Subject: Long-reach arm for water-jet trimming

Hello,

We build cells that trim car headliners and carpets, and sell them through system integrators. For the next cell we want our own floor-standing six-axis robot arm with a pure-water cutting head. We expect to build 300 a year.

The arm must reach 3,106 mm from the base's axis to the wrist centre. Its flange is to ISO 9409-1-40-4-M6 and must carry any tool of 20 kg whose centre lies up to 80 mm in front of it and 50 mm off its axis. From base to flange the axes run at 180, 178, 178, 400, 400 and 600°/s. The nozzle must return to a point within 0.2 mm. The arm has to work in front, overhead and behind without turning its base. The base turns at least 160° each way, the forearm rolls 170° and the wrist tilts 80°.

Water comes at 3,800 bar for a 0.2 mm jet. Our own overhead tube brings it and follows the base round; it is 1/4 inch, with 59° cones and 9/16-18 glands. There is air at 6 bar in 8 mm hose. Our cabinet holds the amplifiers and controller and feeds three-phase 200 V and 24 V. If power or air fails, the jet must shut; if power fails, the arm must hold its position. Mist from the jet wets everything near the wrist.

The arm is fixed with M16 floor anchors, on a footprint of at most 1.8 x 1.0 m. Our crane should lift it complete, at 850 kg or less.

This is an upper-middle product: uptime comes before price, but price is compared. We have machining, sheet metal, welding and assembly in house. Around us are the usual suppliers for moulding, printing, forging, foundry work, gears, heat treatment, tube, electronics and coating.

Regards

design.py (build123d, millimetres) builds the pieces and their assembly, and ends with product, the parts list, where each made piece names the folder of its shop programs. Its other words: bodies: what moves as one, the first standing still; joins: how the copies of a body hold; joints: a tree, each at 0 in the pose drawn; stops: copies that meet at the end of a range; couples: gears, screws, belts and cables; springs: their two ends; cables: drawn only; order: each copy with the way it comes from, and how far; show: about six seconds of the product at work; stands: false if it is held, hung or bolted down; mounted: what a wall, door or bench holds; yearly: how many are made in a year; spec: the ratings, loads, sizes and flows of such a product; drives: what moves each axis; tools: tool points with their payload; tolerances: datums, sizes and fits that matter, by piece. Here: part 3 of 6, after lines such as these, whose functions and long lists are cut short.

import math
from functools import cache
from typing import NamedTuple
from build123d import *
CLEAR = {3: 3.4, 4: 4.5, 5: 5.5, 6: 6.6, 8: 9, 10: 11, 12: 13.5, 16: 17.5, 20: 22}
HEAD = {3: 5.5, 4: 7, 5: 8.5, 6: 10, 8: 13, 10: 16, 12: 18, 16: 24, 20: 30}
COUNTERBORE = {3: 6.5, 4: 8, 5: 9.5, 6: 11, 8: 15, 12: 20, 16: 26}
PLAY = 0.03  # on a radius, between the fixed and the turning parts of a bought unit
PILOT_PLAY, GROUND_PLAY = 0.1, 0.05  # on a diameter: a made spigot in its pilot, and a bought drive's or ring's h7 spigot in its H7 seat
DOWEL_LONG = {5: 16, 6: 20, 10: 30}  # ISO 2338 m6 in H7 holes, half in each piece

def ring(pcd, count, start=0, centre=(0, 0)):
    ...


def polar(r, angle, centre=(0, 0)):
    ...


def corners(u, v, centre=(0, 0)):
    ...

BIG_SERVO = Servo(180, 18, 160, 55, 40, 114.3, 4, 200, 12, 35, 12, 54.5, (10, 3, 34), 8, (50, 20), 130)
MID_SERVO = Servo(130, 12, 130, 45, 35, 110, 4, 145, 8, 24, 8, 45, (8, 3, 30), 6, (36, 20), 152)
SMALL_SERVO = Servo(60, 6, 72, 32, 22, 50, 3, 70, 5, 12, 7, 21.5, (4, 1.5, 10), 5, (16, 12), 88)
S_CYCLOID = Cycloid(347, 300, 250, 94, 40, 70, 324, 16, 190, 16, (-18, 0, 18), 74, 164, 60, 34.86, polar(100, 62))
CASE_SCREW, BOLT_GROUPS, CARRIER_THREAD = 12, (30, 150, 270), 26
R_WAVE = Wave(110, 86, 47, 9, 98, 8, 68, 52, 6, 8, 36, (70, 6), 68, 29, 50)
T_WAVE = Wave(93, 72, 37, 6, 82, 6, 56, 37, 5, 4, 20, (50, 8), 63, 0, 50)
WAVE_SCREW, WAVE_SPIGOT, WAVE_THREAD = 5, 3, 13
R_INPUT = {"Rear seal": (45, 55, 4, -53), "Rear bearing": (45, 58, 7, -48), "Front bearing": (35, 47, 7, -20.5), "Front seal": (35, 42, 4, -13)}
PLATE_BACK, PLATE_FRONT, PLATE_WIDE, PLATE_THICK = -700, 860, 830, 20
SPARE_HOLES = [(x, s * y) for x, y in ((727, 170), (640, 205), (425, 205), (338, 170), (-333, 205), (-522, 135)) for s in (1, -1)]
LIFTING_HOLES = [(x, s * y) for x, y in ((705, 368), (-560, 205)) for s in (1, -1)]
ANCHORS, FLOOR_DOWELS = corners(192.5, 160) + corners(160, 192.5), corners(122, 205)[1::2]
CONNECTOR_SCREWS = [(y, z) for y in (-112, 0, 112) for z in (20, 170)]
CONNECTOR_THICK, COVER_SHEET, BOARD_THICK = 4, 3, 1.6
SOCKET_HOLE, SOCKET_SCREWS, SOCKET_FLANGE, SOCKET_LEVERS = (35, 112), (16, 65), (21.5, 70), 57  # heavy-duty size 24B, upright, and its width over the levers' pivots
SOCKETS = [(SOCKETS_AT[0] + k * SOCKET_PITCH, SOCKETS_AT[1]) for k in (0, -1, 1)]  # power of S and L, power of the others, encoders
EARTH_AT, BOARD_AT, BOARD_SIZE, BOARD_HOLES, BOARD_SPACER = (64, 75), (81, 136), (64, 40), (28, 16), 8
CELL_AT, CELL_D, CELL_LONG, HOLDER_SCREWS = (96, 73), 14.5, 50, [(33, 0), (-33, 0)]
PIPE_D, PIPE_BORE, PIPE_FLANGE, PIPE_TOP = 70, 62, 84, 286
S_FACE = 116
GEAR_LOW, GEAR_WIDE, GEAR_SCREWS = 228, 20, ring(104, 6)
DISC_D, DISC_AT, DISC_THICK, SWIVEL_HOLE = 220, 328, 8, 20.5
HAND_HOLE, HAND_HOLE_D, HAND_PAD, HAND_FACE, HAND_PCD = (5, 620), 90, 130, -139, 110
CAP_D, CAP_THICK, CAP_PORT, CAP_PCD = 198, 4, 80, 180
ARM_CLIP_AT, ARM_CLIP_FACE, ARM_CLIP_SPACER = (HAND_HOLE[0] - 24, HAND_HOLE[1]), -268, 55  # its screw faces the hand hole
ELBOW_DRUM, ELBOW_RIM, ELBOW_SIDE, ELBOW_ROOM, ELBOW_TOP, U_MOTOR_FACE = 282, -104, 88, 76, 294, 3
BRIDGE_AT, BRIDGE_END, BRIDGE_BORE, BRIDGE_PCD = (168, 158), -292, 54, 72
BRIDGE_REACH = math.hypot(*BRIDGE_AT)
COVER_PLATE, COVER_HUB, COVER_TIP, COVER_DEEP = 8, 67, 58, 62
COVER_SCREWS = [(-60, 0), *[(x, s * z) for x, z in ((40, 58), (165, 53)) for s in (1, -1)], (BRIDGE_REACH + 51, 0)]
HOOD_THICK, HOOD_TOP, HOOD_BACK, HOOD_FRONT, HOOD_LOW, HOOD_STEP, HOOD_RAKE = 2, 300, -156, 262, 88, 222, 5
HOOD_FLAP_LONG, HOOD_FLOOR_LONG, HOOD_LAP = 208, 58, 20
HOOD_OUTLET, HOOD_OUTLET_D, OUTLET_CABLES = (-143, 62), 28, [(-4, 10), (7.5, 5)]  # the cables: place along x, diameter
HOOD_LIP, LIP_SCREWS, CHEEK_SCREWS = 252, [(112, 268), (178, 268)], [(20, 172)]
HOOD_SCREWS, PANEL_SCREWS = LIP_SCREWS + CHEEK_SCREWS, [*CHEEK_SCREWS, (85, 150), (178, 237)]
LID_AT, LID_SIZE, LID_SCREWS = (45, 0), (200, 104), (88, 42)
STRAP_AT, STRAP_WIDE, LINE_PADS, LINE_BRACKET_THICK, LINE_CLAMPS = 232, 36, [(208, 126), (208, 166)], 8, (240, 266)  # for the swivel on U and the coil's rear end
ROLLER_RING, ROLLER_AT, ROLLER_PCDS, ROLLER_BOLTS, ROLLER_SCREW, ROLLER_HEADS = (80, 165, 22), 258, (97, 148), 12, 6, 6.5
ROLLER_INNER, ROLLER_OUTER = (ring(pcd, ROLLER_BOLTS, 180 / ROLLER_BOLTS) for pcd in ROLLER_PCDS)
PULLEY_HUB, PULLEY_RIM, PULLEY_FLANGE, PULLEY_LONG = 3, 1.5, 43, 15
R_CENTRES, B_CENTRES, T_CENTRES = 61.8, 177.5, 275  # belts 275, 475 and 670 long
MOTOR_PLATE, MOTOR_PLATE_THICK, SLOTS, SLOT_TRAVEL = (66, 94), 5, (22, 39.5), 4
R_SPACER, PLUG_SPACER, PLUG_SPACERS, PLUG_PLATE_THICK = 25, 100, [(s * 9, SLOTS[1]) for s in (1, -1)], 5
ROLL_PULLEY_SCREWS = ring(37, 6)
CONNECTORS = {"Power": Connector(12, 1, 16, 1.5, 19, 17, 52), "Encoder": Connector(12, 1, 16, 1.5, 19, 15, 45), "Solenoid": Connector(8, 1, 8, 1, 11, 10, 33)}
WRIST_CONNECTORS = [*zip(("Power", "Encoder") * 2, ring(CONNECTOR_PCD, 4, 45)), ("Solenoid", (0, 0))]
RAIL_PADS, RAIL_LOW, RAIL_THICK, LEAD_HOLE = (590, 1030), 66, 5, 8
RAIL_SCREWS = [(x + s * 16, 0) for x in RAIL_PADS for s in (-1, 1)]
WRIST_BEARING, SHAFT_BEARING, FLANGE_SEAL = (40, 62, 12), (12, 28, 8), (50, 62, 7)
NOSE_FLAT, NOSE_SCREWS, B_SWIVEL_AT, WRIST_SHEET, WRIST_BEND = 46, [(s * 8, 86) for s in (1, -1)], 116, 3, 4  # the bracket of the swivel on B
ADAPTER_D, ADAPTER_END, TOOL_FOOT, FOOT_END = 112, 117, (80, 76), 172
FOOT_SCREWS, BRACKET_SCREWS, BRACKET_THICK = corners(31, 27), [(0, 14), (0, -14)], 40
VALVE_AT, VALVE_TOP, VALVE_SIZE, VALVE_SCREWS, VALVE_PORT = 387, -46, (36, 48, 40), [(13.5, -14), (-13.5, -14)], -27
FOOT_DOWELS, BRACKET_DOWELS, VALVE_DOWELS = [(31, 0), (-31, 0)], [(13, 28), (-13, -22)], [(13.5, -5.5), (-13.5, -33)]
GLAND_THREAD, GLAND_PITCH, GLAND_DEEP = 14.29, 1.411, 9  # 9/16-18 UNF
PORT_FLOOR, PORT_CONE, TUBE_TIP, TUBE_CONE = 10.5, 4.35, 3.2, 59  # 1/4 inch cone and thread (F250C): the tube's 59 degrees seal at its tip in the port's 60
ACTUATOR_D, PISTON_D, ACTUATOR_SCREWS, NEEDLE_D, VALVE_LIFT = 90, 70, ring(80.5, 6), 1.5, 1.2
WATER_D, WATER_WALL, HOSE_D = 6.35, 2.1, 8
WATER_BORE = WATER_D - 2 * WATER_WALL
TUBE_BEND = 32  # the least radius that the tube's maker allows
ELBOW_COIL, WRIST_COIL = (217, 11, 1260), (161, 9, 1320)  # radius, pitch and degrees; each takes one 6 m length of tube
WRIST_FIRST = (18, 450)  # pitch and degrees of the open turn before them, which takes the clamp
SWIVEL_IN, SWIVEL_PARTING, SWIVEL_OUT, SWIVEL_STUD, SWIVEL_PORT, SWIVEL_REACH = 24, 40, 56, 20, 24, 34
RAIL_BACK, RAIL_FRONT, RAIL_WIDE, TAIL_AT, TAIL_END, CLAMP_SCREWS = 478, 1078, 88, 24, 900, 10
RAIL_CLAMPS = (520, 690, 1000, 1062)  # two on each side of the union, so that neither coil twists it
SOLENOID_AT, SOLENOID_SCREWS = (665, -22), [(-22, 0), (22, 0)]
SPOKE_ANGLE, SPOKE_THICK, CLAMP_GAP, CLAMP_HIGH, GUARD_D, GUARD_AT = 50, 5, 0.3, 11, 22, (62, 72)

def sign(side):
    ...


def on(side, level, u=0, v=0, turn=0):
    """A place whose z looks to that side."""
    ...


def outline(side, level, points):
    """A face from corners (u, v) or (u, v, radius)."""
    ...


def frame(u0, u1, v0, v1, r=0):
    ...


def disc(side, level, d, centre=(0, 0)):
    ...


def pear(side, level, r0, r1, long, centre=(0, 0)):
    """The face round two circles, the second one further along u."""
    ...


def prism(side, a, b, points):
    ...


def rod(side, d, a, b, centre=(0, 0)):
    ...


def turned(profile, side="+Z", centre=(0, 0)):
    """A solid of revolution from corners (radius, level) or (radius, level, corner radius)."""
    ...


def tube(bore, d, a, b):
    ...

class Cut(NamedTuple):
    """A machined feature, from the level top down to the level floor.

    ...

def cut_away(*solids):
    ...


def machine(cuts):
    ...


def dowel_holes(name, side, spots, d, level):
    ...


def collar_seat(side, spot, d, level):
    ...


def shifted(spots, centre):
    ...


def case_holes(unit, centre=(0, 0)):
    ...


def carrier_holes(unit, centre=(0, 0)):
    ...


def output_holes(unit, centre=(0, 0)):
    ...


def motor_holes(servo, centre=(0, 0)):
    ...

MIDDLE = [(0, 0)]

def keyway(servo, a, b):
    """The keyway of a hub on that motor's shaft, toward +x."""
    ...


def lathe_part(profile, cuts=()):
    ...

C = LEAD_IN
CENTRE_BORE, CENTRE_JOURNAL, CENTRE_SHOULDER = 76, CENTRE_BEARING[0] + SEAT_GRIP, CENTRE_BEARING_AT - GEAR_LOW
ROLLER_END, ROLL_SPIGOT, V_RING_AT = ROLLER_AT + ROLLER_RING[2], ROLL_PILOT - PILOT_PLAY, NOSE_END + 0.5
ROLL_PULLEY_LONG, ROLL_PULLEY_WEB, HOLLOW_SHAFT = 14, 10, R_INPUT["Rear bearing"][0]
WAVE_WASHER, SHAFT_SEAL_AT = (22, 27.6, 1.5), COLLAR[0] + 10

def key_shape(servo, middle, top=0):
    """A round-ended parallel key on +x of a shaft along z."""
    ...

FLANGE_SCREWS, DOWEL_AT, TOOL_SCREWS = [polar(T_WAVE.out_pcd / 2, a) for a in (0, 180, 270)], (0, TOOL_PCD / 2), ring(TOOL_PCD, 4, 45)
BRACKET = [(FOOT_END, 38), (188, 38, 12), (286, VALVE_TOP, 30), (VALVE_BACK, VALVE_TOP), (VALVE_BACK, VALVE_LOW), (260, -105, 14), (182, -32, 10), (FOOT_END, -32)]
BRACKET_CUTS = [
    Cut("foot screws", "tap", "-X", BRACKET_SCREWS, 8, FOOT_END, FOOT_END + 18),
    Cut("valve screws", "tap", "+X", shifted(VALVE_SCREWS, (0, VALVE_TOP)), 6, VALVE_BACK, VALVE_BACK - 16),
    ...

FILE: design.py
def make_tool_bracket():
    with BuildPart() as bracket:
        extrude(outline("+Y", 0, BRACKET), BRACKET_THICK / 2, both=True)
        machine(BRACKET_CUTS)
    return bracket.part


def hexagon(af, a, b):
    return prism("+Z", a, b, ring(af / math.cos(math.radians(30)), 6))


# The valve's pieces share one frame: z is the jet's axis
# Body and tube are cold-worked 316, which yields at 690 MPa. The inlet opens into a round-bottomed chamber, where 3,800 bar swing the stress at its edge by 900 MPa in tension and 1,270 von Mises;
# in the tube's bore they swing it by 730. Both pieces are proved once at 5,700 bar, which leaves these places in compression: they then bear a swing of 1,380 without yielding again.
# The chamber stays at pump pressure, so only a start of the pump cycles it. Each sealing face has a weep hole behind it.
VALVE_OUTLINE = frame(-VALVE_SIZE[0] / 2, VALVE_SIZE[0] / 2, -VALVE_SIZE[1] / 2, VALVE_SIZE[1] / 2, 1.5)
STUD, BACK_UP_D, BACK_UP_FLOOR, SEAL_D, SEAL_FLOOR, WATER_WAY, WEEP = 16.5, 10.8, -19.5, 5.4, -24.5, 2, 2
CHAMBER_D, CHAMBER_FLOOR = 5, -28.5
SEAT_TOP, SEAT_D, SEAT_THICK, SEAT_BORE, SEAT_CONE, SEAT_LAND, BOSS_AF, BOSS_END = -31, 9, 5, 0.8, 1.4, 5, 17, -57
NOZZLE_D, NOZZLE_BORE, NOZZLE_LAND, NOZZLE_TOP, NOZZLE_END, NOZZLE_THREADS = 10, 3.2, 5.5, SEAT_TOP - SEAT_THICK, -160, (23, 14)
PORT_FACE, PORT = VALVE_SIZE[1] / 2, [(0, VALVE_PORT)]
VALVE_CUTS = [
    Cut("room for the back-up ring", "spot", "+Z", MIDDLE, BACK_UP_D, 0, BACK_UP_FLOOR),
    Cut("room for the needle seal", "spot", "+Z", MIDDLE, SEAL_D, BACK_UP_FLOOR, SEAL_FLOOR),
    Cut("needle way", "drill", "+Z", MIDDLE, WATER_WAY, SEAL_FLOOR, SEAT_TOP),
    Cut("actuator thread", "tap", "+Z", MIDDLE, 12, 0, -STUD, was=BACK_UP_D, pitch=1.25),
    Cut("room for the seat", "spot", "-Z", MIDDLE, SEAT_D, BOSS_END, SEAT_TOP),
    Cut("nozzle thread", "tap", "-Z", MIDDLE, NOZZLE_D, BOSS_END, NOZZLE_TOP, was=SEAT_D, pitch=1),
    Cut("gland port", "spot", "+Y", PORT, 12.9, PORT_FACE, PORT_FLOOR),
    Cut("inlet", "drill", "+Y", PORT, WATER_WAY, PORT_FLOOR, 0),
    Cut("gland thread, 9/16-18", "tap", "+Y", PORT, GLAND_THREAD, PORT_FACE, PORT_FLOOR + 2.2, was=12.9, pitch=GLAND_PITCH),
    Cut("screws", "drill", "+X", VALVE_SCREWS, CLEAR[6], VALVE_SIZE[0] / 2, -VALVE_SIZE[0] / 2),
    Cut("weep holes of port and seat", "drill", "+X", [(PORT_FLOOR + 1.5, VALVE_PORT), (0, SEAT_TOP - SEAT_THICK / 2)], WEEP, VALVE_SIZE[0] / 2, 4),
    dowel_holes("dowels", "-X", VALVE_DOWELS, 5, -VALVE_SIZE[0] / 2),
]


def cone_deep(d):
    """Of a 60 degree cone that is d across."""
    return d / 2 * math.sqrt(3)


def make_valve_body():
    with BuildPart() as valve:
        extrude(outline("-Z", 0, VALVE_OUTLINE), VALVE_SIZE[2])
        add(hexagon(BOSS_AF, BOSS_END, -VALVE_SIZE[2]))
        machine(VALVE_CUTS)
        cut_away(turned([(0, SEAL_FLOOR), (CHAMBER_D / 2, SEAL_FLOOR), (CHAMBER_D / 2, CHAMBER_FLOOR, CHAMBER_D / 2), (0, CHAMBER_FLOOR)]))
        cut_away(turned([(0, PORT_FLOOR), (PORT_CONE / 2, PORT_FLOOR), (0, PORT_FLOOR - cone_deep(PORT_CONE))], "+Y", PORT[0]))
    return valve.part


SEAT = [(SEAT_BORE / 2, NOZZLE_TOP), (SEAT_D / 2 - 0.05, NOZZLE_TOP), (SEAT_D / 2 - 0.05, SEAT_TOP - 1), (SEAT_LAND / 2, SEAT_TOP - 0.2), (SEAT_LAND / 2, SEAT_TOP),
        (SEAT_CONE / 2, SEAT_TOP), (SEAT_BORE / 2, SEAT_TOP - cone_deep(SEAT_CONE - SEAT_BORE))]


def make_valve_seat():
    return lathe_part(SEAT)


NOZZLE_NOSE, FLATS_AF, FLATS_AT, FLATS_LONG = (NOZZLE_D - NOZZLE_LAND) / 2, 8, -138, 10
NOZZLE = [(NOZZLE_BORE / 2, NOZZLE_END), (NOZZLE_LAND / 2, NOZZLE_END), (NOZZLE_D / 2, NOZZLE_END + NOZZLE_NOSE), (NOZZLE_D / 2, NOZZLE_TOP - NOZZLE_NOSE), (NOZZLE_LAND / 2, NOZZLE_TOP), (NOZZLE_BORE / 2, NOZZLE_TOP)]
NOZZLE_CUTS = [Cut("spanner flat", "flat", side, [(0, FLATS_AT)], (3 * NOZZLE_D, FLATS_LONG), sign(side) * NOZZLE_D / 2, sign(side) * FLATS_AF / 2) for side in ("+X", "-X")]


def make_nozzle_tube():
    return lathe_part(NOZZLE, NOZZLE_CUTS)


NUT_AF, NUT_TOP, NUT_LOW, JET_AT, ORIFICE_THICK = 14, NOZZLE_END + 12.5, NOZZLE_END - 6, -197, 4
NUT_NOSE = [(3, JET_AT), (3.5, JET_AT + 0.5), (4.5, NUT_LOW - 3), (6.5, NUT_LOW)]
NUT_CUTS = [
    Cut("thread", "tap through", "+Z", MIDDLE, NOZZLE_D, NUT_TOP, NOZZLE_END, pitch=1),
    Cut("room for the orifice", "spot", "+Z", MIDDLE, 9, NUT_TOP, NOZZLE_END - ORIFICE_THICK),
    Cut("jet way", "drill", "+Z", MIDDLE, 4, NOZZLE_END - ORIFICE_THICK, JET_AT),
    Cut("weep hole", "drill", "+Y", [(0, NOZZLE_END + WEEP / 2)], WEEP, NUT_AF / 2, 4),
]


def make_nozzle_nut():
    with BuildPart() as nut:
        add([hexagon(NUT_AF, NUT_LOW, NUT_TOP), turned([(0, JET_AT), *NUT_NOSE, (0, NUT_LOW)])])
        machine(NUT_CUTS)
    return nut.part


PLATE_LOW, CAP_LOW, SPIGOT_TOP, PISTON_LOW, PISTON_TOP, SPRING_TOP, CAP_TOP, STEM_D, STEM_TOP, ROD_LOW, SHANK_D = 19, 32, 39, 42, 50, 98, 120, 14, 106, 22, 5
SPRING_ROOM, CAP_SCREW_LONG = 38, 30  # the screws stand 17 out of the base: they take seven turns before the spring's 12 of preload begin, and let all of it off again
BIG_RING, SMALL_RING, NEEDLE_RING = (65, 2.5), (11, 1.5), (3, 1.5)  # O-rings: bore and cord; each is squeezed by a fifth
BASE_GROOVE, PISTON_GROOVE, STEM_GROOVE, ROD_GROOVE = (66, 33.8, 36.9), (66, 44.4, 47.5), (11.6, 101, 103.1), (11.6, 32.5, 34.6)  # root, from, to
NECK_D, SHANK_WAY, STUD_ROOT, STUD_RELIEF = 22, SHANK_D + 0.5, 10.2, -2.5
ACTUATOR_BASE = [(SHANK_WAY / 2, -STUD), (STUD_ROOT / 2, -STUD), (STUD_ROOT / 2, 1.5 - STUD), (6, 2.4 - STUD), (6, STUD_RELIEF), (STUD_ROOT / 2, STUD_RELIEF), (STUD_ROOT / 2, 0), (NECK_D / 2, 0), (NECK_D / 2, PLATE_LOW),
                 (ACTUATOR_D / 2 - 1, PLATE_LOW), (ACTUATOR_D / 2, PLATE_LOW + 1), (ACTUATOR_D / 2, CAP_LOW), (PISTON_D / 2 - 0.02, CAP_LOW), (PISTON_D / 2 - 0.02, SPIGOT_TOP - C), (PISTON_D / 2 - 0.02 - C, SPIGOT_TOP),
                 (STEM_D / 2 + C, SPIGOT_TOP), (STEM_D / 2, SPIGOT_TOP - 1), (STEM_D / 2, PLATE_LOW), (SHANK_WAY / 2, PLATE_LOW)]
ACTUATOR_BASE_CUTS = [Cut("screws", "drill", "-Z", ACTUATOR_SCREWS, CLEAR[4], PLATE_LOW, CAP_LOW), Cut("weep hole of the needle seal", "drill", "+X", [(0, PLATE_LOW / 2)], WEEP, NECK_D / 2, 2)]
ACTUATOR_CAP = [(PISTON_D / 2 + 1, CAP_LOW), (ACTUATOR_D / 2, CAP_LOW), (ACTUATOR_D / 2, 62), (ACTUATOR_D / 2 - 2, 65), (25, 72), (25, 109), (23, 111), (13, 111), (13, CAP_TOP), (STEM_D / 2, CAP_TOP), (STEM_D / 2, SPRING_TOP + C),
                (STEM_D / 2 + C, SPRING_TOP), (SPRING_ROOM / 2, SPRING_TOP), (SPRING_ROOM / 2, PISTON_TOP + VALVE_LIFT), (PISTON_D / 2, PISTON_TOP + VALVE_LIFT), (PISTON_D / 2, CAP_LOW + 1.5)]
VENT_AT, FLUTES = 80, [Cut("flutes of the dome", "spot", "+Z", ring(59, 6, 30), 12, 111, 76), Cut("flutes for the spanner", "spot", "+Z", ring(97, 12, 15), 12, 70, CAP_LOW + 6)]
ACTUATOR_CAP_CUTS = [
    Cut("screws", "tap", "-Z", ACTUATOR_SCREWS, 4, CAP_LOW, PLATE_LOW + CAP_SCREW_LONG + 1.5),
    Cut("air inlet", "tap through", "+Z", MIDDLE, 16, CAP_TOP, CAP_TOP - 8, pitch=1.5),
    Cut("run-out of the tap", "spot", "+Z", MIDDLE, 14.5, CAP_TOP, CAP_TOP - 12),
    Cut("vent", "tap through", "+X", [(0, VENT_AT)], 5, 25, SPRING_ROOM / 2 - 0.5),
]
STEM = STEM_D / 2 - 0.03
PISTON = [(0, ROD_LOW), (STEM - C, ROD_LOW), (STEM, ROD_LOW + C), (STEM, PISTON_LOW), (PISTON_D / 2 - 0.05 - C, PISTON_LOW), (PISTON_D / 2 - 0.05, PISTON_LOW + C), (PISTON_D / 2 - 0.05, PISTON_TOP - C),
          (PISTON_D / 2 - 0.05 - C, PISTON_TOP), (STEM, PISTON_TOP), (STEM, STEM_TOP - C), (STEM - C, STEM_TOP), (0, STEM_TOP)]
NEEDLE_TOP = ROD_LOW + 5

PISTON_CUTS = [
    Cut("needle", "tap", "-Z", MIDDLE, 3, ROD_LOW, NEEDLE_TOP + 1.5),
    Cut("air way", "blind", "+Z", MIDDLE, 6, STEM_TOP, PISTON_LOW - 3.5),
    Cut("air outlet", "drill", "+X", [(0, PISTON_LOW - 2)], 2.5, STEM_D / 2, 0),
]


def groove(root, a, b):
    return tube(root, root + 20, a, b)


def make_actuator_base():
    with BuildPart() as base:
        add(lathe_part(ACTUATOR_BASE, ACTUATOR_BASE_CUTS))
        cut_away(groove(*BASE_GROOVE))
    return base.part


def make_actuator_cap():
    with BuildPart() as cap:
        add(lathe_part(ACTUATOR_CAP, ACTUATOR_CAP_CUTS))
        machine(FLUTES)
    return cap.part


def make_piston():
    with BuildPart() as piston:
        add(lathe_part(PISTON, PISTON_CUTS))
        cut_away(groove(*PISTON_GROOVE), groove(*STEM_GROOVE), groove(*ROD_GROOVE))
    return piston.part


# The spring, of oil-tempered SiCr wire, has 122 N/mm and shuts the needle with 1,470 N, give or take 180 N for 1.5 mm of length. Against it stand 670 N of water, 270 N of seal friction and 100 N from the O-rings.
# Air at 6 bar gives 2,120 N; the strongest spring and all the friction ask 2,020 N.
SPRING_WIRE, SPRING_D, SPRING_COILS, SPRING_FITTED = 6, 36, 4, SPRING_TOP - PISTON_TOP
SPRING_FREE = SPRING_FITTED + 12


def make_valve_spring():
    with BuildPart() as spring:
        add(tube(SPRING_D - 2 * SPRING_WIRE, SPRING_D, 0, SPRING_FITTED))
    return spring.part


# ================================================================ water coils
class Coil:
    """The line of a bent tube: moves (FEED length | TURN angle | BEND angle, radius[, pitch]) from a start, as the bender makes them."""

    def __init__(self, start, heading, toward, moves):
        self.start, self.heading, self.toward, self.moves = start, heading, toward, moves
        self.runs, self.winds, self.angle = [[]], [], 0  # the edges before and after the helix, and its stretches: from, to, pitch
        p, h, t = Vector(start), Vector(heading), Vector(toward)
        for word, *n in moves:
            if word == "FEED":
                self.runs[-1].append(Edge.make_line(p, p := p + h * n[0]))
            elif word == "TURN":
                t = t.rotate(Axis((0, 0, 0), h), n[0])
            elif len(n) == 2:
                pivot, spin = Axis(p + t * n[1], h.cross(t)), Axis((0, 0, 0), h.cross(t))
                swung = [pivot.position - t.rotate(spin, n[0] * k) * n[1] for k in (0.5, 1)]
                self.runs[-1].append(Edge.make_three_point_arc(p, *swung))
                p, h, t = swung[1], h.rotate(spin, n[0]), t.rotate(spin, n[0])
            else:
                if not self.winds:
                    self.radius, self.axis = n[1], Plane(p + t * n[1], -t, h.cross(t)).location
                    self.runs.append([])
                self.winds.append((self.angle, self.angle + n[0], n[2]))
                self.angle += n[0]
                end = Plane(self.on_helix(self.angle))
                p, h, t = end.origin, end.y_dir, -end.x_dir
        self.tips = [Plane(start, toward, -Vector(heading)).location, Plane(p, t, h).location]  # z points out of the tube

    def rise(self, angle):
        return sum(pitch * (min(max(angle, a), b) - a) / 360 for a, b, pitch in self.winds)

    def on_helix(self, angle, out=0):
        """A place on the helix so many degrees from its start: x outward, y along the tube, z along the coil's axis."""
        return self.axis * Rot(0, 0, angle) * Pos(self.radius + out, 0, self.rise(angle))

    def helix(self, d, bore, start=0, out=0):
        """The helix from that angle on as a tube, in half turns."""
        lengths, cut = [], Plane((self.radius + out, 0, 0), (1, 0, 0), (0, 1, 0))
        for first, last, pitch in [(max(a, start), b, pitch) for a, b, pitch in self.winds if b > start]:
            count = round((last - first) / 180)
            step = (last - first) / count
            line = Edge.make_helix(-pitch, -pitch * step / 360, self.radius + out, normal=(0, 0, 1), lefthand=True).mirror(Plane.XY).mirror(Plane.XZ)
            length = Solid.sweep(Face(Wire.make_circle(d / 2, cut), [Wire.make_circle(bore / 2, cut)]), line, is_frenet=True)
            lengths += [self.axis * Rot(0, 0, a) * Pos(0, 0, self.rise(a)) * length for a in (first + k * step for k in range(count))]
        return lengths

    def solid(self):
        with BuildPart() as coil:
            for run, cut in zip(self.runs, (Plane(self.tips[0]), Plane(self.on_helix(self.angle) * Rot(90, 0, 0)))):
                add(Solid.sweep(Face(Wire.make_circle(WATER_D / 2, cut), [Wire.make_circle(WATER_BORE / 2, cut)]), Wire(run)))
            add(self.helix(WATER_D, WATER_BORE))
            cut_away(*[tip * turned([(TUBE_TIP / 2, 0), (WATER_D, 0), (WATER_D, -TUBE_NOSE), (WATER_D / 2, -TUBE_NOSE)]) for tip in self.tips])
        return coil.part


RAIL_TOP = RAIL_LOW + RAIL_THICK
TUBE_NOSE, TIP_SUNK = (WATER_D - TUBE_TIP) / 2 / math.tan(math.radians(TUBE_CONE / 2)), cone_deep(PORT_CONE - TUBE_TIP)
# The tube yields at 690 MPa, and lasts at a swing of 300 each way. Swivels take L, U and B, so each coil, with its wound whip, takes one axis and is clamped on both sides of it.
# R's whole range swings the elbow's 9.1 free metres by 233 MPa, and the 90 degrees that cutting takes by 120; T's whole range swings the wrist's 8.8 by 140. The turns' own weight adds up to 110 and 75, as the arm stands.
# In every pose the turns keep 146 from axis R and 82 from axis T.
ELBOW_LINE = Coil((TAIL_END, TAIL_AT, RAIL_TOP + WATER_D / 2), (-1, 0, 0), (0, *polar(1, 140)),
                  [("FEED", 473), ("BEND", 90, TUBE_BEND), ("FEED", 13), ("TURN", -90), ("BEND", 130, 115), ("BEND", ELBOW_COIL[2], ELBOW_COIL[0], -ELBOW_COIL[1]), ("FEED", 110)])
SPOKE_TURN = SPOKE_ANGLE + 35  # from the start of the wrist coil's helix to the spoke
WRIST_LINE = Coil((VALVE_AT, PORT_FLOOR - TIP_SUNK, VALVE_TOP + VALVE_PORT), (0, 1, 0), (-1, 0, 0),
                  [("FEED", 30), ("BEND", 90, TUBE_BEND), ("FEED", round(VALVE_AT - 2 * TUBE_BEND - FOOT_END + WATER_D / 2 + CLAMP_GAP - WRIST_FIRST[0] * SPOKE_TURN / 360, 2)), ("TURN", -160),
                   ("BEND", 90, TUBE_BEND), ("FEED", 13), ("TURN", -90), ("BEND", 75, 38), ("BEND", WRIST_FIRST[1], WRIST_COIL[0], -WRIST_FIRST[0]), ("BEND", WRIST_COIL[2], WRIST_COIL[0], -WRIST_COIL[1]),
                   ("FEED", 13), ("TURN", -5), ("BEND", 65, 45), ("FEED", 40)])  # its end leans out of the turns, so that a cutter reaches the cone
HOSE_OUT, ELBOW_HOSE, WRIST_HOSE = (WATER_D + HOSE_D) / 2 + 0.02, 0, 575  # the hoses lie round the coils, from those angles on


def make_elbow_coil():
    return ELBOW_LINE.solid()


def make_wrist_coil():
    return WRIST_LINE.solid()


# ================================================================ sheet and plate, each lying on z = 0
def plate(face, thick, windows=(), cuts=()):
    """A laser-cut plate: its outline less its windows; cuts are drilled and tapped afterwards."""
    with BuildPart() as sheet:
        extrude(face, thick, dir=(0, 0, 1))
        for window in windows:
            extrude(window, thick, dir=(0, 0, 1), mode=Mode.SUBTRACT)
        if cuts:
            machine(cuts)
    return sheet.part


def oblong(wide, high, r, centre=(0, 0)):
    return outline("+Z", 0, frame(centre[0] - wide / 2, centre[0] + wide / 2, centre[1] - high / 2, centre[1] + high / 2, r))


def circles(d, spots=MIDDLE):
    return [disc("+Z", 0, d, s) for s in spots]


def tapped(name, spots, d, thick, pitch=0):
    return Cut(name, "tap through", "+Z", spots, d, thick, 0, pitch=pitch)


FLOOR_CUTS = [tapped("anchor bolts", ANCHORS, 20, PLATE_THICK), Cut("holes for other bases and floor anchors", "drill", "+Z", SPARE_HOLES, 18, PLATE_THICK, 0),
              tapped("hoist rings", LIFTING_HOLES, 20, PLATE_THICK), Cut("dowels", "ream", "+Z", FLOOR_DOWELS, 10, PLATE_THICK, 0), collar_seat("+Z", FLOOR_DOWELS[1], 10, PLATE_THICK)]


def make_floor_plate(cuts=FLOOR_CUTS):
    return plate(outline("+Z", 0, frame(PLATE_BACK, PLATE_FRONT, -PLATE_WIDE / 2, PLATE_WIDE / 2, 5)), PLATE_THICK, cuts=cuts)


SOCKET_HOLES = [s for socket in SOCKETS for s in corners(*SOCKET_SCREWS, socket)]
CONNECTOR_CUTS = [tapped("sockets", SOCKET_HOLES, 4, CONNECTOR_THICK), tapped("board and cell holder", corners(*BOARD_HOLES, BOARD_AT) + shifted([s[::-1] for s in HOLDER_SCREWS], CELL_AT), 3, CONNECTOR_THICK)]


def make_connector_plate(cuts=CONNECTOR_CUTS):
    return plate(outline("+Z", 0, frame(-124, 124, 10, 180, 8)), CONNECTOR_THICK, [oblong(*SOCKET_HOLE, 2, s) for s in SOCKETS] + circles(CLEAR[5], CONNECTOR_SCREWS) + circles(CLEAR[6], [EARTH_AT]), cuts)


def make_battery_board():
    return plate(oblong(*BOARD_SIZE, 0), BOARD_THICK, circles(3.2, corners(*BOARD_HOLES)))


def make_pinion_washer():
    return plate(disc("+Z", 0, 45), COVER_SHEET, circles(CLEAR[8]))


def make_swivel_disc():
    return plate(disc("+Z", 0, DISC_D), DISC_THICK, circles(CLEAR[8], motor_holes(BIG_SERVO)) + circles(20.5))


def make_hand_cover():
    return plate(disc("+Z", 0, HAND_PAD - 4), COVER_SHEET, circles(CLEAR[5], ring(HAND_PCD, 4, 45)) + circles(CLEAR[6], [ARM_CLIP_AT]))


def make_arm_cap():
    return plate(disc("+Z", 0, CAP_D), CAP_THICK, circles(CAP_PORT) + circles(CLEAR[6], ring(CAP_PCD, 6)))


ELBOW_PLATE_CUTS = [tapped("cover screws", COVER_SCREWS, 5, COVER_PLATE), Cut("bridge screws", "drill", "+Z", ring(BRIDGE_PCD, 4, 45, (BRIDGE_REACH, 0)), CLEAR[6], COVER_PLATE, 0)]


def make_elbow_plate(cuts=ELBOW_PLATE_CUTS):
    return plate(pear("+Z", 0, COVER_HUB, COVER_TIP, BRIDGE_REACH), COVER_PLATE, circles(CAP_PORT) + circles(BRIDGE_BORE, [(BRIDGE_REACH, 0)]), cuts)


def make_hood_lid():
    return plate(oblong(*LID_SIZE, 6), HOOD_THICK, circles(CLEAR[4], corners(*LID_SCREWS)))


MOTOR_PLATE_CUTS = [tapped("motor screws", motor_holes(SMALL_SERVO), 5, MOTOR_PLATE_THICK), tapped("spacers of the plug plate", PLUG_SPACERS, 4, MOTOR_PLATE_THICK)]


@cache
def make_motor_plate(cuts=MOTOR_PLATE_CUTS):
    slots = [oblong(5 + SLOT_TRAVEL, 5, 2.5, s) for s in corners(*SLOTS)]
    return plate(oblong(*MOTOR_PLATE, 5), MOTOR_PLATE_THICK, circles(SMALL_SERVO.pilot + 0.3) + slots, cuts)


PLUG_PLATE_SCREWS = [(-v, R_CENTRES + u) for u, v in PLUG_SPACERS]
PLUG_PLATE_CUTS = [tapped("socket", [spot], CONNECTORS[kind].stud, PLUG_PLATE_THICK, CONNECTORS[kind].stud_pitch) for kind, spot in WRIST_CONNECTORS]


def make_plug_plate(cuts=PLUG_PLATE_CUTS):
    """Holds the sockets of the wrist's cables on axis R; a key reaches the motor plate's lower screw through it."""
    top = R_CENTRES + 15
    shape = [(-60, top, 4), (-60, 25, 10), (-29, -29, 6), (29, -29, 6), (29, 29, 4), (-32, 29, 2), (-32, top, 3)]
    return plate(outline("+Z", 0, shape), PLUG_PLATE_THICK, circles(CLEAR[4], PLUG_PLATE_SCREWS) + circles(7, [(-SLOTS[1], R_CENTRES - SLOTS[0])]), cuts)


@cache
def make_pulley_flange():
    return plate(disc("+Z", 0, PULLEY_FLANGE), PULLEY_RIM, circles(CLEAR[5]))


RAIL_CLAMP_SCREWS = [(x, TAIL_AT + s * CLAMP_SCREWS) for x in RAIL_CLAMPS for s in (1, -1)]
RAIL_CUTS = [tapped("clamps and solenoid valve", RAIL_CLAMP_SCREWS + shifted(SOLENOID_SCREWS, SOLENOID_AT), 4, RAIL_THICK)]


def make_rail(cuts=RAIL_CUTS):
    return plate(outline("+Z", 0, frame(RAIL_BACK, RAIL_FRONT, -RAIL_WIDE / 2, RAIL_WIDE / 2, 6)), RAIL_THICK, circles(CLEAR[6], RAIL_SCREWS) + circles(LEAD_HOLE, [(RAIL_PADS[0], 0)]) + [oblong(110, 24, 4, (TAIL_END + 30, TAIL_AT))], cuts)


SPOKE_CLAMP = WRIST_LINE.on_helix(SPOKE_TURN).position
SPOKE_TIP = (SPOKE_CLAMP.Y, SPOKE_CLAMP.Z)
SPOKE_HOLES = [polar(s * CLAMP_SCREWS, SPOKE_ANGLE, SPOKE_TIP) for s in (1, -1)]
SPOKE_CUTS = [tapped("clamp", SPOKE_HOLES, 4, SPOKE_THICK)]


def make_spoke(cuts=SPOKE_CUTS):
    """Holds the wrist coil; x and y are the wrist's y and z."""
    tip, inner = polar(20, SPOKE_ANGLE, SPOKE_TIP), BRACKET_THICK / 2 + 1
    shape = [(inner, -38, 3), (44, -38, 3), (44, 14, 15), (*polar(20, SPOKE_ANGLE - 90, tip), 4), (*polar(20, SPOKE_ANGLE + 90, tip), 4), (inner, 56, 10)]
    return plate(outline("+Z", 0, shape), SPOKE_THICK, circles(CLEAR[6], [s for s in FOOT_SCREWS if s[0] > 0]), cuts)


STRAP_HOLES = ring(MID_SERVO.pcd, 2)


def make_swivel_strap():
    return plate(oblong(MID_SERVO.pcd + 22, STRAP_WIDE, 10), DISC_THICK, circles(SWIVEL_HOLE) + circles(CLEAR[6], STRAP_HOLES))


LINE_BRACKET_CUTS = [tapped("clamps", [(x, s * CLAMP_SCREWS) for x in LINE_CLAMPS for s in (1, -1)], 4, LINE_BRACKET_THICK),
                     Cut("screws", "drill", "+Z", LINE_PADS, CLEAR[6], LINE_BRACKET_THICK, 0)]


def make_line_bracket(cuts=LINE_BRACKET_CUTS):
    """Holds the elbow coil's rear end; x and y are the elbow's x and z"""
    (x, top), front, half = LINE_PADS[1], LINE_CLAMPS[1] + 10, 14
    shape = [(x - half, top + 12, 6), (x - half, -20, 20), (front, -20, 6), (front, 20, 6), (x + half, LINE_PADS[0][1] - 20, 20), (x + half, top + 12, 6)]
    return plate(outline("+Z", 0, shape), LINE_BRACKET_THICK, cuts=cuts)


# The wrist bracket's web lies on z = 0, and x and y are the wrist's y and z. Its foot is bent forward onto the nose cap, and its ear back to axis B
WEB_AT, WEB_CLAMPS = round(SWIVEL_REACH + TUBE_BEND + WATER_D / 2), [(B_SWIVEL_AT + SWIVEL_IN, z) for z in (-38, -62)]
WEB_ENDS, FOOT_HALF, EAR_EDGES = (NOSE_FLAT + WRIST_SHEET + WRIST_BEND, B_SWIVEL_AT - WRIST_SHEET - WRIST_BEND), 15, (-24, 8)
WRIST_BRACKET_CUTS = [tapped("clamps", [(y + s * CLAMP_SCREWS, z) for y, z in WEB_CLAMPS for s in (1, -1)], 4, WRIST_SHEET)]


def wrist_bracket_faces():
    """Web, foot and ear; the last two run along x from the ends of their bends."""
    (a, b), (low, high), (y, z), tab = WEB_ENDS, EAR_EDGES, WEB_CLAMPS[1], WEB_CLAMPS[0][1] + 9
    foot_start, ear_long = WEB_AT + WRIST_SHEET + WRIST_BEND, WEB_AT - WRIST_BEND
    web = outline("+Z", 0, [(a, FOOT_HALF), (a, -FOOT_HALF), (a + 16, -FOOT_HALF, 8), (y - 20, z - 9, 6), (y + 19, z - 9, 5), (y + 19, tab, 5), (b - 5, tab, 2), (b - 5, low, 2), (b, low), (b, high),
                            (b - 20, high, 8), (a + 16, FOOT_HALF, 8)])
    with BuildSketch() as foot:
        add(outline("+Z", 0, [(0, -FOOT_HALF), (20, -FOOT_HALF, 3), (20, FOOT_HALF, 3), (0, FOOT_HALF)]))
        add(circles(CLEAR[5], [(x - foot_start, v) for v, x in NOSE_SCREWS]), mode=Mode.SUBTRACT)
    with BuildSketch() as ear:
        add(outline("+Z", 0, [(0, low), (ear_long + 20, low, 18), (ear_long + 20, 20, 18), (ear_long - 16, 20, 12), (18, high, 12), (0, high)]))
        add(circles(SWIVEL_HOLE, [(ear_long, 0)]), mode=Mode.SUBTRACT)
    return web, foot.sketch.face(), ear.sketch.face()


def make_wrist_bracket():
    (web, foot, ear), (a, b), t, r = wrist_bracket_faces(), WEB_ENDS, WRIST_SHEET, WRIST_BEND
    with BuildPart() as bracket:
        extrude(web, t, dir=(0, 0, 1))
        for leg, x, edges, hinge in ((Rot(0, 0, 180) * foot, a, (-FOOT_HALF, FOOT_HALF), Axis((a, 0, t + r), (0, 1, 0))), (ear, b, EAR_EDGES, Axis((b, 0, -r), (0, 1, 0)))):
            add(Solid.revolve(outline("+X", x, frame(*edges, 0, t)), 90, hinge))
            add(Solid.extrude(Pos(x, 0, 0) * leg, (0, 0, t)).rotate(hinge, 90))
        machine(WRIST_BRACKET_CUTS)
    return bracket.part


HOOD_BEND, HOOD_FLAP = HOOD_THICK, 2 * ELBOW_SIDE - 8
HOOD_UNDER = HOOD_TOP - HOOD_THICK
CLINCH_HOLE = 5.4
HOOD_CUTS = [Cut("clinch nuts of the lid", "drill", "+Z", corners(*LID_SCREWS, LID_AT), CLINCH_HOLE, HOOD_TOP, HOOD_UNDER)]
HOOD_KNEE = polar(HOOD_THICK, -HOOD_RAKE, polar(HOOD_FLAP_LONG - HOOD_BEND - HOOD_THICK, 270 - HOOD_RAKE, (HOOD_BACK, HOOD_UNDER - HOOD_BEND)))  # the middle of the floor's bend
HOOD_FLOOR = HOOD_KNEE[1] - HOOD_BEND - HOOD_THICK
HOOD_WINDOW = (LID_SIZE[0] - 50, LID_SIZE[1] - 40)


def hood_side(screws, low=0, top=HOOD_TOP):
    """A side of the hood below its bend, between two heights; it stays clear of the drum and the bridge."""
    high, r, front = HOOD_UNDER - HOOD_BEND, ELBOW_DRUM / 2 + 3, BRIDGE_AT[0] - 62
    back = HOOD_BACK - (high - HOOD_LOW) * math.tan(math.radians(HOOD_RAKE))
    with BuildSketch() as side:
        add(outline("+Z", 0, [(HOOD_BACK, high), (back, HOOD_LOW, 5), (front, HOOD_LOW), (front, HOOD_STEP, 20), (HOOD_FRONT, HOOD_STEP, 5), (HOOD_FRONT, high)]))
        add(outline("+Z", 0, frame(2 * HOOD_BACK, 2 * HOOD_FRONT, low, top)), mode=Mode.INTERSECT)
        Circle(r, mode=Mode.SUBTRACT)
        with Locations(*screws):
            Circle(CLEAR[5] / 2, mode=Mode.SUBTRACT)
    return side.sketch.face()


def make_hood_panel():
    return plate(hood_side(PANEL_SCREWS, top=HOOD_LIP - 0.5), HOOD_THICK)


def hood_sides():
    return {1: hood_side(LIP_SCREWS, low=HOOD_LIP), -1: hood_side(HOOD_SCREWS)}


def hood_floor():
    with BuildSketch() as floor:
        add(outline("+Z", 0, frame(HOOD_KNEE[0], HOOD_KNEE[0] + HOOD_FLOOR_LONG, -HOOD_FLAP / 2, HOOD_FLAP / 2)))
        add([disc("+Z", 0, HOOD_OUTLET_D, HOOD_OUTLET), oblong(12, 30, 0, (HOOD_OUTLET[0], HOOD_FLAP / 2))], mode=Mode.SUBTRACT)
    return floor.sketch.face()


def make_hood():
    """In the elbow's frame: a top, a cheek on the right, a lip over the panel on the left, and a raked flap behind."""
    t, r, knee = HOOD_THICK, HOOD_BEND, ELBOW_SIDE - HOOD_BEND
    with BuildPart() as hood:
        add(prism("+Z", HOOD_UNDER, HOOD_TOP, frame(HOOD_BACK, HOOD_FRONT, -knee, knee)))
        for s, side in hood_sides().items():
            edge = outline("+Y", s * knee, frame(HOOD_BACK, HOOD_FRONT, HOOD_UNDER, HOOD_TOP))
            add(Solid.revolve(edge, 90, Axis((0, s * knee, HOOD_UNDER - r), (-s, 0, 0))))
            add(Solid.extrude(on("-Y", s * ELBOW_SIDE) * side, (0, s * t, 0)))
        edge, hinge = outline("+X", HOOD_BACK, frame(-HOOD_FLAP / 2, HOOD_FLAP / 2, HOOD_UNDER, HOOD_TOP)), Axis((HOOD_BACK, 0, HOOD_UNDER - r), (0, -1, 0))
        add(Solid.revolve(edge, 90 - HOOD_RAKE, hinge))
        add(Solid.extrude(edge, (-HOOD_FLAP_LONG, 0, 0)).rotate(hinge, 90 - HOOD_RAKE))
        cut_away(Pos(0, 0, HOOD_UNDER) * Solid.extrude(oblong(*HOOD_WINDOW, 10, LID_AT), (0, 0, t)))
        machine(HOOD_CUTS)
    return hood.part


def make_hood_floor():
    """Spot-welded to the flap by its lap, it closes the hood toward the drum; motor U's cables slip in from the panel's side"""
    edge = outline("+X", HOOD_KNEE[0], frame(-HOOD_FLAP / 2, HOOD_FLAP / 2, HOOD_FLOOR, HOOD_FLOOR + HOOD_THICK))
    hinge = Axis((HOOD_KNEE[0], 0, HOOD_KNEE[1]), (0, 1, 0))
    with BuildPart() as floor:
        add(Solid.extrude(Pos(0, 0, HOOD_FLOOR) * hood_floor(), (0, 0, HOOD_THICK)))
        add(Solid.revolve(edge, 90 + HOOD_RAKE, hinge))
        add(Solid.extrude(edge, (-HOOD_LAP, 0, 0)).rotate(hinge, 90 + HOOD_RAKE))
    return floor.part


# ================================================================ bought pieces, to their catalogue sizes
def part(*solids, less=()):
    with BuildPart() as piece:
        add(list(solids))
        if less:
            cut_away(*less)
    return piece.part


def rods(d, a, b, spots):
    return [rod("+Z", d, a, b, s) for s in spots]


@cache
def make_screw(standard, d, long):
    """ISO 4762 cap screw, ISO 7380 button head or ISO 4026 plug."""
    r, tip = d / 2, min(0.12 * d, 0.6)
    shank = [(0, -long), (r - tip, -long), (r, tip - long), (r, 0)]
    if standard == "ISO4026":
        return part(turned(shank + [(0, 0)]), less=[hexagon(r, -0.39 * d, 0)])
    if standard == "ISO7380":
        head, high = {4: (3.8, 2.2), 5: (4.75, 2.75), 6: (5.25, 3.3)}[d]
        return part(turned(shank + [(head, 0), (head, 0.2 * high), (0.8 * head, 0.7 * high, d / 2), (0.4 * d, high), (0, high)]), less=[hexagon(0.6 * d, 0.4 * high, high)])
    return part(turned(shank + [(HEAD[d] / 2, 0), (HEAD[d] / 2, 0.9 * d), (HEAD[d] / 2 - 0.09 * d, d), (0, d)]), less=[hexagon(0.82 * d, 0.45 * d, d)])


@cache
def make_nut(d, af, high):
    corner, bevel = 0.58 * af, 0.06 * af
    return part(hexagon(af, 0, high) & turned([(d / 2, 0), (af / 2, 0), (corner, bevel), (corner, high - bevel), (af / 2, high), (d / 2, high)]))


@cache
def make_clinch_nut():
    return part(tube(4, 7.9, 0, 2), tube(4, CLINCH_HOLE, -0.9, 0))


@cache
def make_washer(bore, d, thick):
    return part(tube(bore, d, 0, thick))


@cache
def make_o_ring(bore, cord):
    return part(Solid.make_torus((bore + cord) / 2, cord / 2))


@cache
def make_bearing_ring(size, outer):
    bore, d, wide = size
    r = bore / 2 + 0.16 * (d - bore)
    race = [(r, 0), (r, 0.3 * wide), (r + 0.12 * (d - bore), 0.3 * wide), (r + 0.12 * (d - bore), 0.7 * wide), (r, 0.7 * wide), (r, wide)]
    if size == SHAFT_BEARING:
        return part(tube(2 * (r + PLAY), d, 0, wide) if outer else tube(bore, 2 * r, 0, wide))
    if outer:
        return part(turned([(d / 2, 0), *[(a + PLAY, z + PLAY * (0, -1, -1, 1, 1, 0)[k]) for k, (a, z) in enumerate(race)], (d / 2, wide)]))
    return part(turned([(bore / 2, 0), *race, (bore / 2, wide)]))


def make_lip_seal(size):
    """Its rubber coat is 0.3 over the bore."""
    bore, d, wide = size
    return part(turned([(d / 2 + 0.15, 0), (d / 2 + 0.15, wide), (bore / 2 + 1.5, wide), (bore / 2 - 0.3, 0.35 * wide), (bore / 2 + 1.6, 0.15 * wide), (bore / 2 + 2.6, wide - 2), (d / 2 - 1.6, wide - 2), (d / 2 - 1.6, 0)]))


def make_v_ring():
    """It covers the roller ring, and its lip runs on the roll flange."""
    r, lip = ROLLER_RING[1] / 2, ROLLER_END + 2 - V_RING_AT
    return part(turned([(r - 0.9, 0), (r + 4, 0), (r + 10, 7), (r + 10, 11), (r + 2.5, 11), (r + 10, lip - 0.9), (r + 9, lip + 0.3), (r - 0.9, 12)]))


def make_wave_washer():
    """Three waves, drawn a little higher than they sit."""
    (bore, d, fitted), thick = WAVE_WASHER, 0.3
    rims = [Edge.make_spline([(*polar(r, a), (fitted - thick) / 2 + (fitted - thick + 0.2) / 2 * math.cos(math.radians(3 * a))) for a in range(0, 360, 15)], periodic=True) for r in (bore / 2, d / 2)]
    return part(Solid.extrude(Face.make_surface_from_curves(*rims), (0, 0, thick)))


def motor_bearing_size(servo):
    return servo.shaft + 5, 2 * servo.shaft + 8, round(0.45 * servo.shaft)


def motor_section(servo):
    """The frame's section, relieved at the corners for the bolts."""
    a, b = servo.side / 2 - 0.02 * servo.side, servo.pcd / 8 ** 0.5 - HEAD[servo.screw] / 2 - 0.016 * servo.side
    quarter = [(a, b - 0.03 * servo.side, 0.02 * servo.side), (b, b, 0.02 * servo.side), (b - 0.03 * servo.side, a, 0.02 * servo.side)]
    return [(*p, r) for k in range(4) for x, y, r in quarter for p in [[(x, y), (-y, x), (-x, -y), (y, -x)][k]]]


SOCKET_HIGH = {50: 14, 36: 12, 20: 9, 16: 8, 12: 6}


def socket_places(servo):
    """Where the power plug and the encoder plug sit on the motor's +y side: height and depth."""
    return (servo.side / 2 + 0.03 * servo.side, -servo.socket), (0.38 * servo.side, -servo.frame - servo.brake - servo.encoder / 2)


def socket(servo, k):
    (high, deep), d = socket_places(servo)[k], servo.plugs[k]
    low = high - 0.06 * servo.side
    return [prism("+Y", low, high, frame(-d / 2 - 3, d / 2 + 3, deep - d / 2 - 3, deep + d / 2 + 3, 2)), rod("+Y", d, high, high + SOCKET_HIGH[d], (0, deep))]


@cache
def make_motor_housing(servo):
    (bore, d, wide), half = motor_bearing_size(servo), servo.side / 2
    inside = turned([(0, 10), (bore / 2 + 0.5, 10), (bore / 2 + 0.5, -2), (d / 2, -2), (d / 2, -2 - wide), (0.41 * servo.side, -2 - wide), (0.41 * servo.side, wide - servo.frame), (d / 2, wide - servo.frame), (d / 2, -servo.frame), (0, -servo.frame)])
    return part(prism("+Z", -servo.flange, 0, frame(-half, half, -half, half, 0.09 * servo.side)), rod("+Z", servo.pilot - GROUND_PLAY, 0, servo.spigot), prism("+Z", -servo.frame, -servo.flange, motor_section(servo)),
                *(socket(servo, 0) if servo.socket < servo.frame else []), less=[inside, *rods(CLEAR[servo.screw], -servo.flange, 0, motor_holes(servo))])


@cache
def make_stator(servo):
    a, b, turn = 0.2 * servo.frame, 0.82 * servo.frame, 0.06 * servo.frame
    r, big = 0.25 * servo.side, 0.41 * servo.side
    return part(turned([(r, -a), (1.08 * r, -a), (1.08 * r, turn - a), (0.93 * big, turn - a), (0.93 * big, -a), (big, -a), (big, -b), (0.93 * big, -b), (0.93 * big, -b - turn), (1.08 * r, -b - turn), (1.08 * r, -b), (r, -b)]))


@cache
def make_motor_bearing(servo):
    bore, d, wide = motor_bearing_size(servo)
    return part(tube(bore + 2 * PLAY, d, 0, wide))


def shaft_end(servo, shoulder, way=1):
    """A keyed shaft end as on that motor, and the tapped hole in it."""
    long = servo.end - servo.shoulder
    end, r = shoulder + way * long, servo.shaft / 2
    return [turned([(0, shoulder), (r, shoulder), (r, end - way * C), (r - C, end), (0, end)]), key_shape(servo, shoulder + way * long / 2)], rod("+Z", servo.end_screw, end, end - way * 2.2 * servo.end_screw)


@cache
def make_rotor(servo):
    """Shaft, magnets, brake disc and code disc."""
    (bore, _, wide), back = motor_bearing_size(servo), -servo.frame
    r, magnets, tail, code = bore / 2, 0.25 * servo.side - 0.6, 0.3 * servo.shaft, back - servo.brake - 0.4 * servo.encoder
    front, rear, disc_at = -2 - wide - PLAY, back + wide + PLAY, back - 0.7 * servo.brake
    keyed, hole = shaft_end(servo, servo.shoulder)
    return part(turned([(0, servo.shoulder), (r, servo.shoulder), (r, front), (r + 2, front), (r + 2, 0.2 * back), (magnets, 0.2 * back), (magnets, 0.82 * back), (r + 2, 0.82 * back), (r + 2, rear), (r, rear), (r, disc_at),
                        (0.33 * servo.side, disc_at), (0.33 * servo.side, disc_at - 3), (tail, disc_at - 3), (tail, code), (0.2 * servo.side, code), (0.2 * servo.side, code - 1.5), (0, code - 1.5)]), *keyed, less=[hole])


@cache
def make_brake(servo):
    a, b, r = -servo.frame, -servo.frame - servo.brake, motor_bearing_size(servo)[0] / 2 + 1
    disc_at = a - 0.7 * servo.brake
    inside = turned([(0, a), (r, a), (r, disc_at + 0.3), (0.35 * servo.side, disc_at + 0.3), (0.35 * servo.side, disc_at - 3.3), (r, disc_at - 3.3), (r, b), (0, b)])
    return part(prism("+Z", b, a, motor_section(servo)), *(socket(servo, 0) if servo.socket > servo.frame else []), less=[inside])


@cache
def make_encoder(servo):
    a, r = -servo.frame - servo.brake, 0.36 * servo.side
    return part(turned([(0, a), (r, a), (r, a - servo.encoder, 0.04 * servo.side), (0, a - servo.encoder)]), *socket(servo, 1), less=[rod("+Z", 0.5 * servo.side, a, a - 0.7 * servo.encoder)])


PLUG_HIGH = {50: 96, 36: 84, 20: 44, 16: 26, 12: 15}


@cache
def make_plug(d):
    """A keyed angle plug with a coupling nut; its cable leaves toward +x."""
    r, high, nut = 0.62 * d, PLUG_HIGH[d], SOCKET_HIGH[d]
    return part(turned([(0, 0), (r, 0), (r, 1.5 * nut), (0.85 * r, 1.5 * nut), (0.85 * r, high, 0.3 * r), (0, high)]), rod("+X", 1.2 * r, 0, 1.5 * r, (0, high - 0.75 * r)), less=[rod("+Z", d, 0, nut)])


def crank_spots(unit):
    return ring(unit.crank_pcd, 3, 90)


def post_spots(unit):
    return ring(0.63 * unit.body, 3, BOLT_GROUPS[0])


def planet_levels(unit):
    """The spur stage lies at the input side of the hollow reducer, and at the output side of the others."""
    return (1 - unit.length, 11 - unit.length) if unit is S_CYCLOID else (-13, -3)


MAIN_BEARING, ECCENTRIC, CASE_RING = 14, 1.5, 2.5


def main_bearing_levels(unit):
    return -22 - MAIN_BEARING, 2 - unit.length


def disc_levels(unit):
    top, low = -23 - MAIN_BEARING, 3 + MAIN_BEARING - unit.length
    return (low, (top + low + 1) / 2), (top - low - 1) / 2


def case_ring(unit):
    """The O-ring round the case: its level, bore and cord."""
    return -unit.back - 9, unit.body - 4, CASE_RING


def make_reducer_case(unit):
    r, front, rear = unit.body / 2, *main_bearing_levels(unit)
    seat, pilot = case_ring(unit)[0], r - GROUND_PLAY / 2
    return part(turned([(r - 6, -12), (r, -12), (r, -unit.front), (unit.flange / 2, -unit.front), (unit.flange / 2, -unit.back), (pilot, -unit.back), (pilot, seat + 1.7), (r - 2, seat + 1.7), (r - 2, seat - 1.7), (pilot, seat - 1.7), (pilot, 1 - unit.length), (r - 1, -unit.length),
                        (r - 6, -unit.length), (r - 6, rear + MAIN_BEARING), (r - 11, rear + MAIN_BEARING), (r - 11, front), (r - 6, front)]), less=rods(CLEAR[CASE_SCREW], -unit.back, -unit.front, case_holes(unit)))


@cache
def make_main_bearing(unit):
    return part(tube(unit.out - 8 + 2 * PLAY, unit.body - 12, 0, MAIN_BEARING))


def make_reducer_seal(unit):
    return part(tube(unit.out + 2 * PLAY, unit.body - 12, -21, -13))

def make_carrier(unit):
    r, (front, rear), hollow = unit.out / 2, main_bearing_levels(unit), unit.hollow / 2
    low, high = planet_levels(unit)
    pockets = (low - 1, high + 1) if unit is S_CYCLOID else (low - 1, 0)
    less = rods(unit.out_screw, -CARRIER_THREAD, 0, carrier_holes(unit)) + rods(0.1 * unit.body, -unit.length, -3, crank_spots(unit)) + rods(unit.planet + 3, *pockets, crank_spots(unit))
    less += rods(10, -DOWEL_LONG[10] / 2 - 1, 0, [unit.dowel])
    if unit is S_CYCLOID:
        less += [rod("+Z", 84 + 2 * PLAY, -unit.length, rear + MAIN_BEARING), rod("+Z", unit.crank_pcd - unit.planet + 4, *pockets), *rods(0.05 * unit.body, -3, 0, crank_spots(unit))]
    return part(turned([(hollow, 0), (r - C, 0), (r - GROUND_PLAY / 2, -C), (r - GROUND_PLAY / 2, -12), (r, -13), (r, front + MAIN_BEARING + PLAY), (r - 4, front + MAIN_BEARING + PLAY), (r - 4, front), (hollow, front)]),
                turned([(hollow, rear + MAIN_BEARING), (r - 4, rear + MAIN_BEARING), (r - 4, rear - PLAY), (r, rear - PLAY), (r, -unit.length), (hollow, -unit.length)]),
                *rods(0.15 * unit.body, rear + MAIN_BEARING, front, post_spots(unit)), less=less)


@cache
def make_cycloid_disc(unit):
    """Its lobes are not drawn."""
    thick = disc_levels(unit)[1]
    return part(rod("+Z", unit.body - 23 - 2 * ECCENTRIC, 0, thick), less=[rod("+Z", unit.hollow + 16, 0, thick), *rods(0.1 * unit.body + 8, 0, thick, crank_spots(unit)), *rods(0.15 * unit.body + 5, 0, thick, post_spots(unit))])


@cache
def make_crank(unit):
    """Crankshaft with its two eccentrics and its planet gear."""
    (first, second), thick = disc_levels(unit)
    return part(rod("+Z", 0.1 * unit.body, 1 - unit.length, -3), rod("+Z", unit.planet, *planet_levels(unit)),
                *[rod("+Z", 0.1 * unit.body + 8, z, z + thick, (e, 0)) for z, e in ((first, ECCENTRIC), (second, -ECCENTRIC))])


INPUT_FLOOR = 16


def make_input_gear(unit, servo, face):
    """On the shaft of a motor whose face lies at that level of the reducer; it reaches to the planets."""
    shoulder, end = face + servo.shoulder, face + servo.end + 0.5
    sun, sleeve = (unit.crank_pcd - unit.planet - 1) / 2, unit.hollow / 2 - 3
    return part(turned([(servo.shaft / 2, shoulder), (sleeve, shoulder), (sleeve, end + 6), (sun, end + 12), (sun, -3), (COUNTERBORE[servo.end_screw] / 2, -3), (COUNTERBORE[servo.end_screw] / 2, end + INPUT_FLOOR),
                        (CLEAR[servo.end_screw] / 2, end + INPUT_FLOOR), (CLEAR[servo.end_screw] / 2, end), (servo.shaft / 2, end)]), less=[keyway(servo, shoulder, end)])


def make_hollow_input():
    unit, top = S_CYCLOID, S_FACE - GEAR_LOW
    low, high = planet_levels(unit)
    sun, bore = (unit.crank_pcd - unit.planet - 1) / 2, PIPE_D / 2 + 1.5
    return part(turned([(bore, high + 8), (42, high + 8), (42, high), (sun, high), (sun, low), (46, low), (46, top + 14), (59, top + 14), (59, top), ((CENTRE_BORE - GROUND_PLAY) / 2, top), ((CENTRE_BORE - GROUND_PLAY) / 2, top - 3), (bore, top - 3)]),
                less=rods(5, top, top + WAVE_THREAD, GEAR_SCREWS))


def wave_journal(unit):
    return HOLLOW_SHAFT / 2 if unit.hollow else 8.5


def make_circular_spline(unit):
    r, cup, end, shaft, (boss, high) = (unit.body - GROUND_PLAY) / 2, unit.out / 2 - 3, -unit.length, wave_journal(unit) + PLAY, unit.pilot
    back = [((boss - GROUND_PLAY) / 2, end), ((boss - GROUND_PLAY) / 2, end - high), (shaft, end - high)] if boss else [(shaft, end)]
    return part(turned([(cup + 3, -14), (r, -14), (r, end + unit.rim), (unit.flange / 2, end + unit.rim), (unit.flange / 2, end), *back, (shaft, end + 2 - PLAY), (shaft + 2, end + 2 - PLAY), (shaft + 2, end + 4 + PLAY), (shaft, end + 4 + PLAY),
                        (shaft, end + 6), (cup + 0.3, end + 6), (cup + 0.3, end + 16), (cup + 3, end + 16)]),
                less=rods(CLEAR[WAVE_SCREW], end, end + unit.rim, case_holes(unit)) + (input_seats("Rear") if unit.hollow else []))


def input_seats(end):
    """The seats of gear R's bearing and seal at that end of its shaft."""
    return [rod("+Z", d, level, level + wide) for name, (_, d, wide, level) in R_INPUT.items() if name.startswith(end)]


def make_input_ring(name):
    bore, d, wide, _ = R_INPUT[name]
    if name.endswith("seal"):
        return part(turned([(d / 2 + 0.15, 0), (d / 2 + 0.15, wide), (bore / 2 + 1, wide), (bore / 2 - 0.4, wide / 2), (bore / 2 + 1, 0)]))
    return part(tube(bore + 2 * PLAY, d, 0, wide))


def make_output_bearing(unit):
    r, outside = unit.out / 2 + PLAY, (unit.body - GROUND_PLAY) / 2
    return part(turned([(r, -2), (outside, -2), (outside, -14), (r, -14), (r, -10 - PLAY), (r + 3, -10 - PLAY), (r + 3, -6 + PLAY), (r, -6 + PLAY)]))


def wave_screws(unit):
    return FLANGE_SCREWS if unit is T_WAVE else output_holes(unit)


FRONT_END = -8.5  # of gear R's hollow shaft


def make_flexspline(unit):
    r, bore, spigot = unit.out / 2, unit.hollow / 2, (unit.spigot - GROUND_PLAY) / 2
    race = [] if unit is R_WAVE else [(r, -6), (r + 3, -6), (r + 3, -10), (r, -10)]
    shaft, d, wide, level = R_INPUT["Front bearing"]
    hub, seats_ = ([tube(d, d + 7, level, level + wide)], [rod("+Z", shaft + 2, level, FRONT_END + 1), *input_seats("Front")]) if unit.hollow else ([], [])
    return part(turned([(bore, WAVE_SPIGOT), (spigot, WAVE_SPIGOT), (spigot, 0), (r, 0), *race, (r, -13.5), (r - 3, -13.5), (r - 3, 7 - unit.length), (r - 3.6, 7 - unit.length), (r - 3.6, -13.5), (bore, -13.5)]), *hub,
                less=seats_ + rods(unit.out_screw, -WAVE_THREAD, 0, wave_screws(unit)) + rods(6, -8, 0, [DOWEL_AT] * (unit is T_WAVE)))


def make_wave_generator(unit):
    r, shaft, end, bore = unit.out / 2 - 3.9, wave_journal(unit), -unit.length, unit.hollow / 2
    cam, tail = [(r, end + 15), (r, end + 8)], [(shaft, -unit.shoulder), (bore, -unit.shoulder)]
    if unit.hollow:
        (nose, _, _, front), (_, _, wide, rear) = R_INPUT["Front bearing"], R_INPUT["Rear bearing"]
        body = turned([(bore, FRONT_END), (nose / 2, FRONT_END), (nose / 2, front - PLAY), (nose / 2 + 2, front - PLAY), (nose / 2 + 2, end + 15), *cam,
                       (shaft + 2, end + 8), (shaft + 2, rear + wide + PLAY), (shaft, rear + wide + PLAY), *tail])
        return part(body, less=rods(3, -unit.shoulder, 8 - unit.shoulder, ROLL_PULLEY_SCREWS))
    body = turned([(bore, end + 15), *cam, (shaft, end + 8), (shaft, end + 4), (shaft + 2, end + 4), (shaft + 2, end + 2), (shaft, end + 2), *tail])
    keyed, hole = shaft_end(SMALL_SERVO, -unit.shoulder, -1)
    return part(body, *keyed, less=[hole])


def make_roller_ring(outer):
    bore, d, wide = ROLLER_RING
    vee = [(60, 0), (60, 6), (65, wide / 2), (60, wide - 6), (60, wide)]
    if outer:
        return part(turned([(d / 2, 0), *[(r + PLAY, z) for r, z in vee], (d / 2, wide)]), less=rods(CLEAR[ROLLER_SCREW], 0, wide, ROLLER_OUTER) + rods(COUNTERBORE[ROLLER_SCREW], wide - ROLLER_HEADS, wide, ROLLER_OUTER))
    return part(turned([(bore / 2, 0), *vee, (bore / 2, wide)]), less=rods(ROLLER_SCREW, 0, wide, ROLLER_INNER))
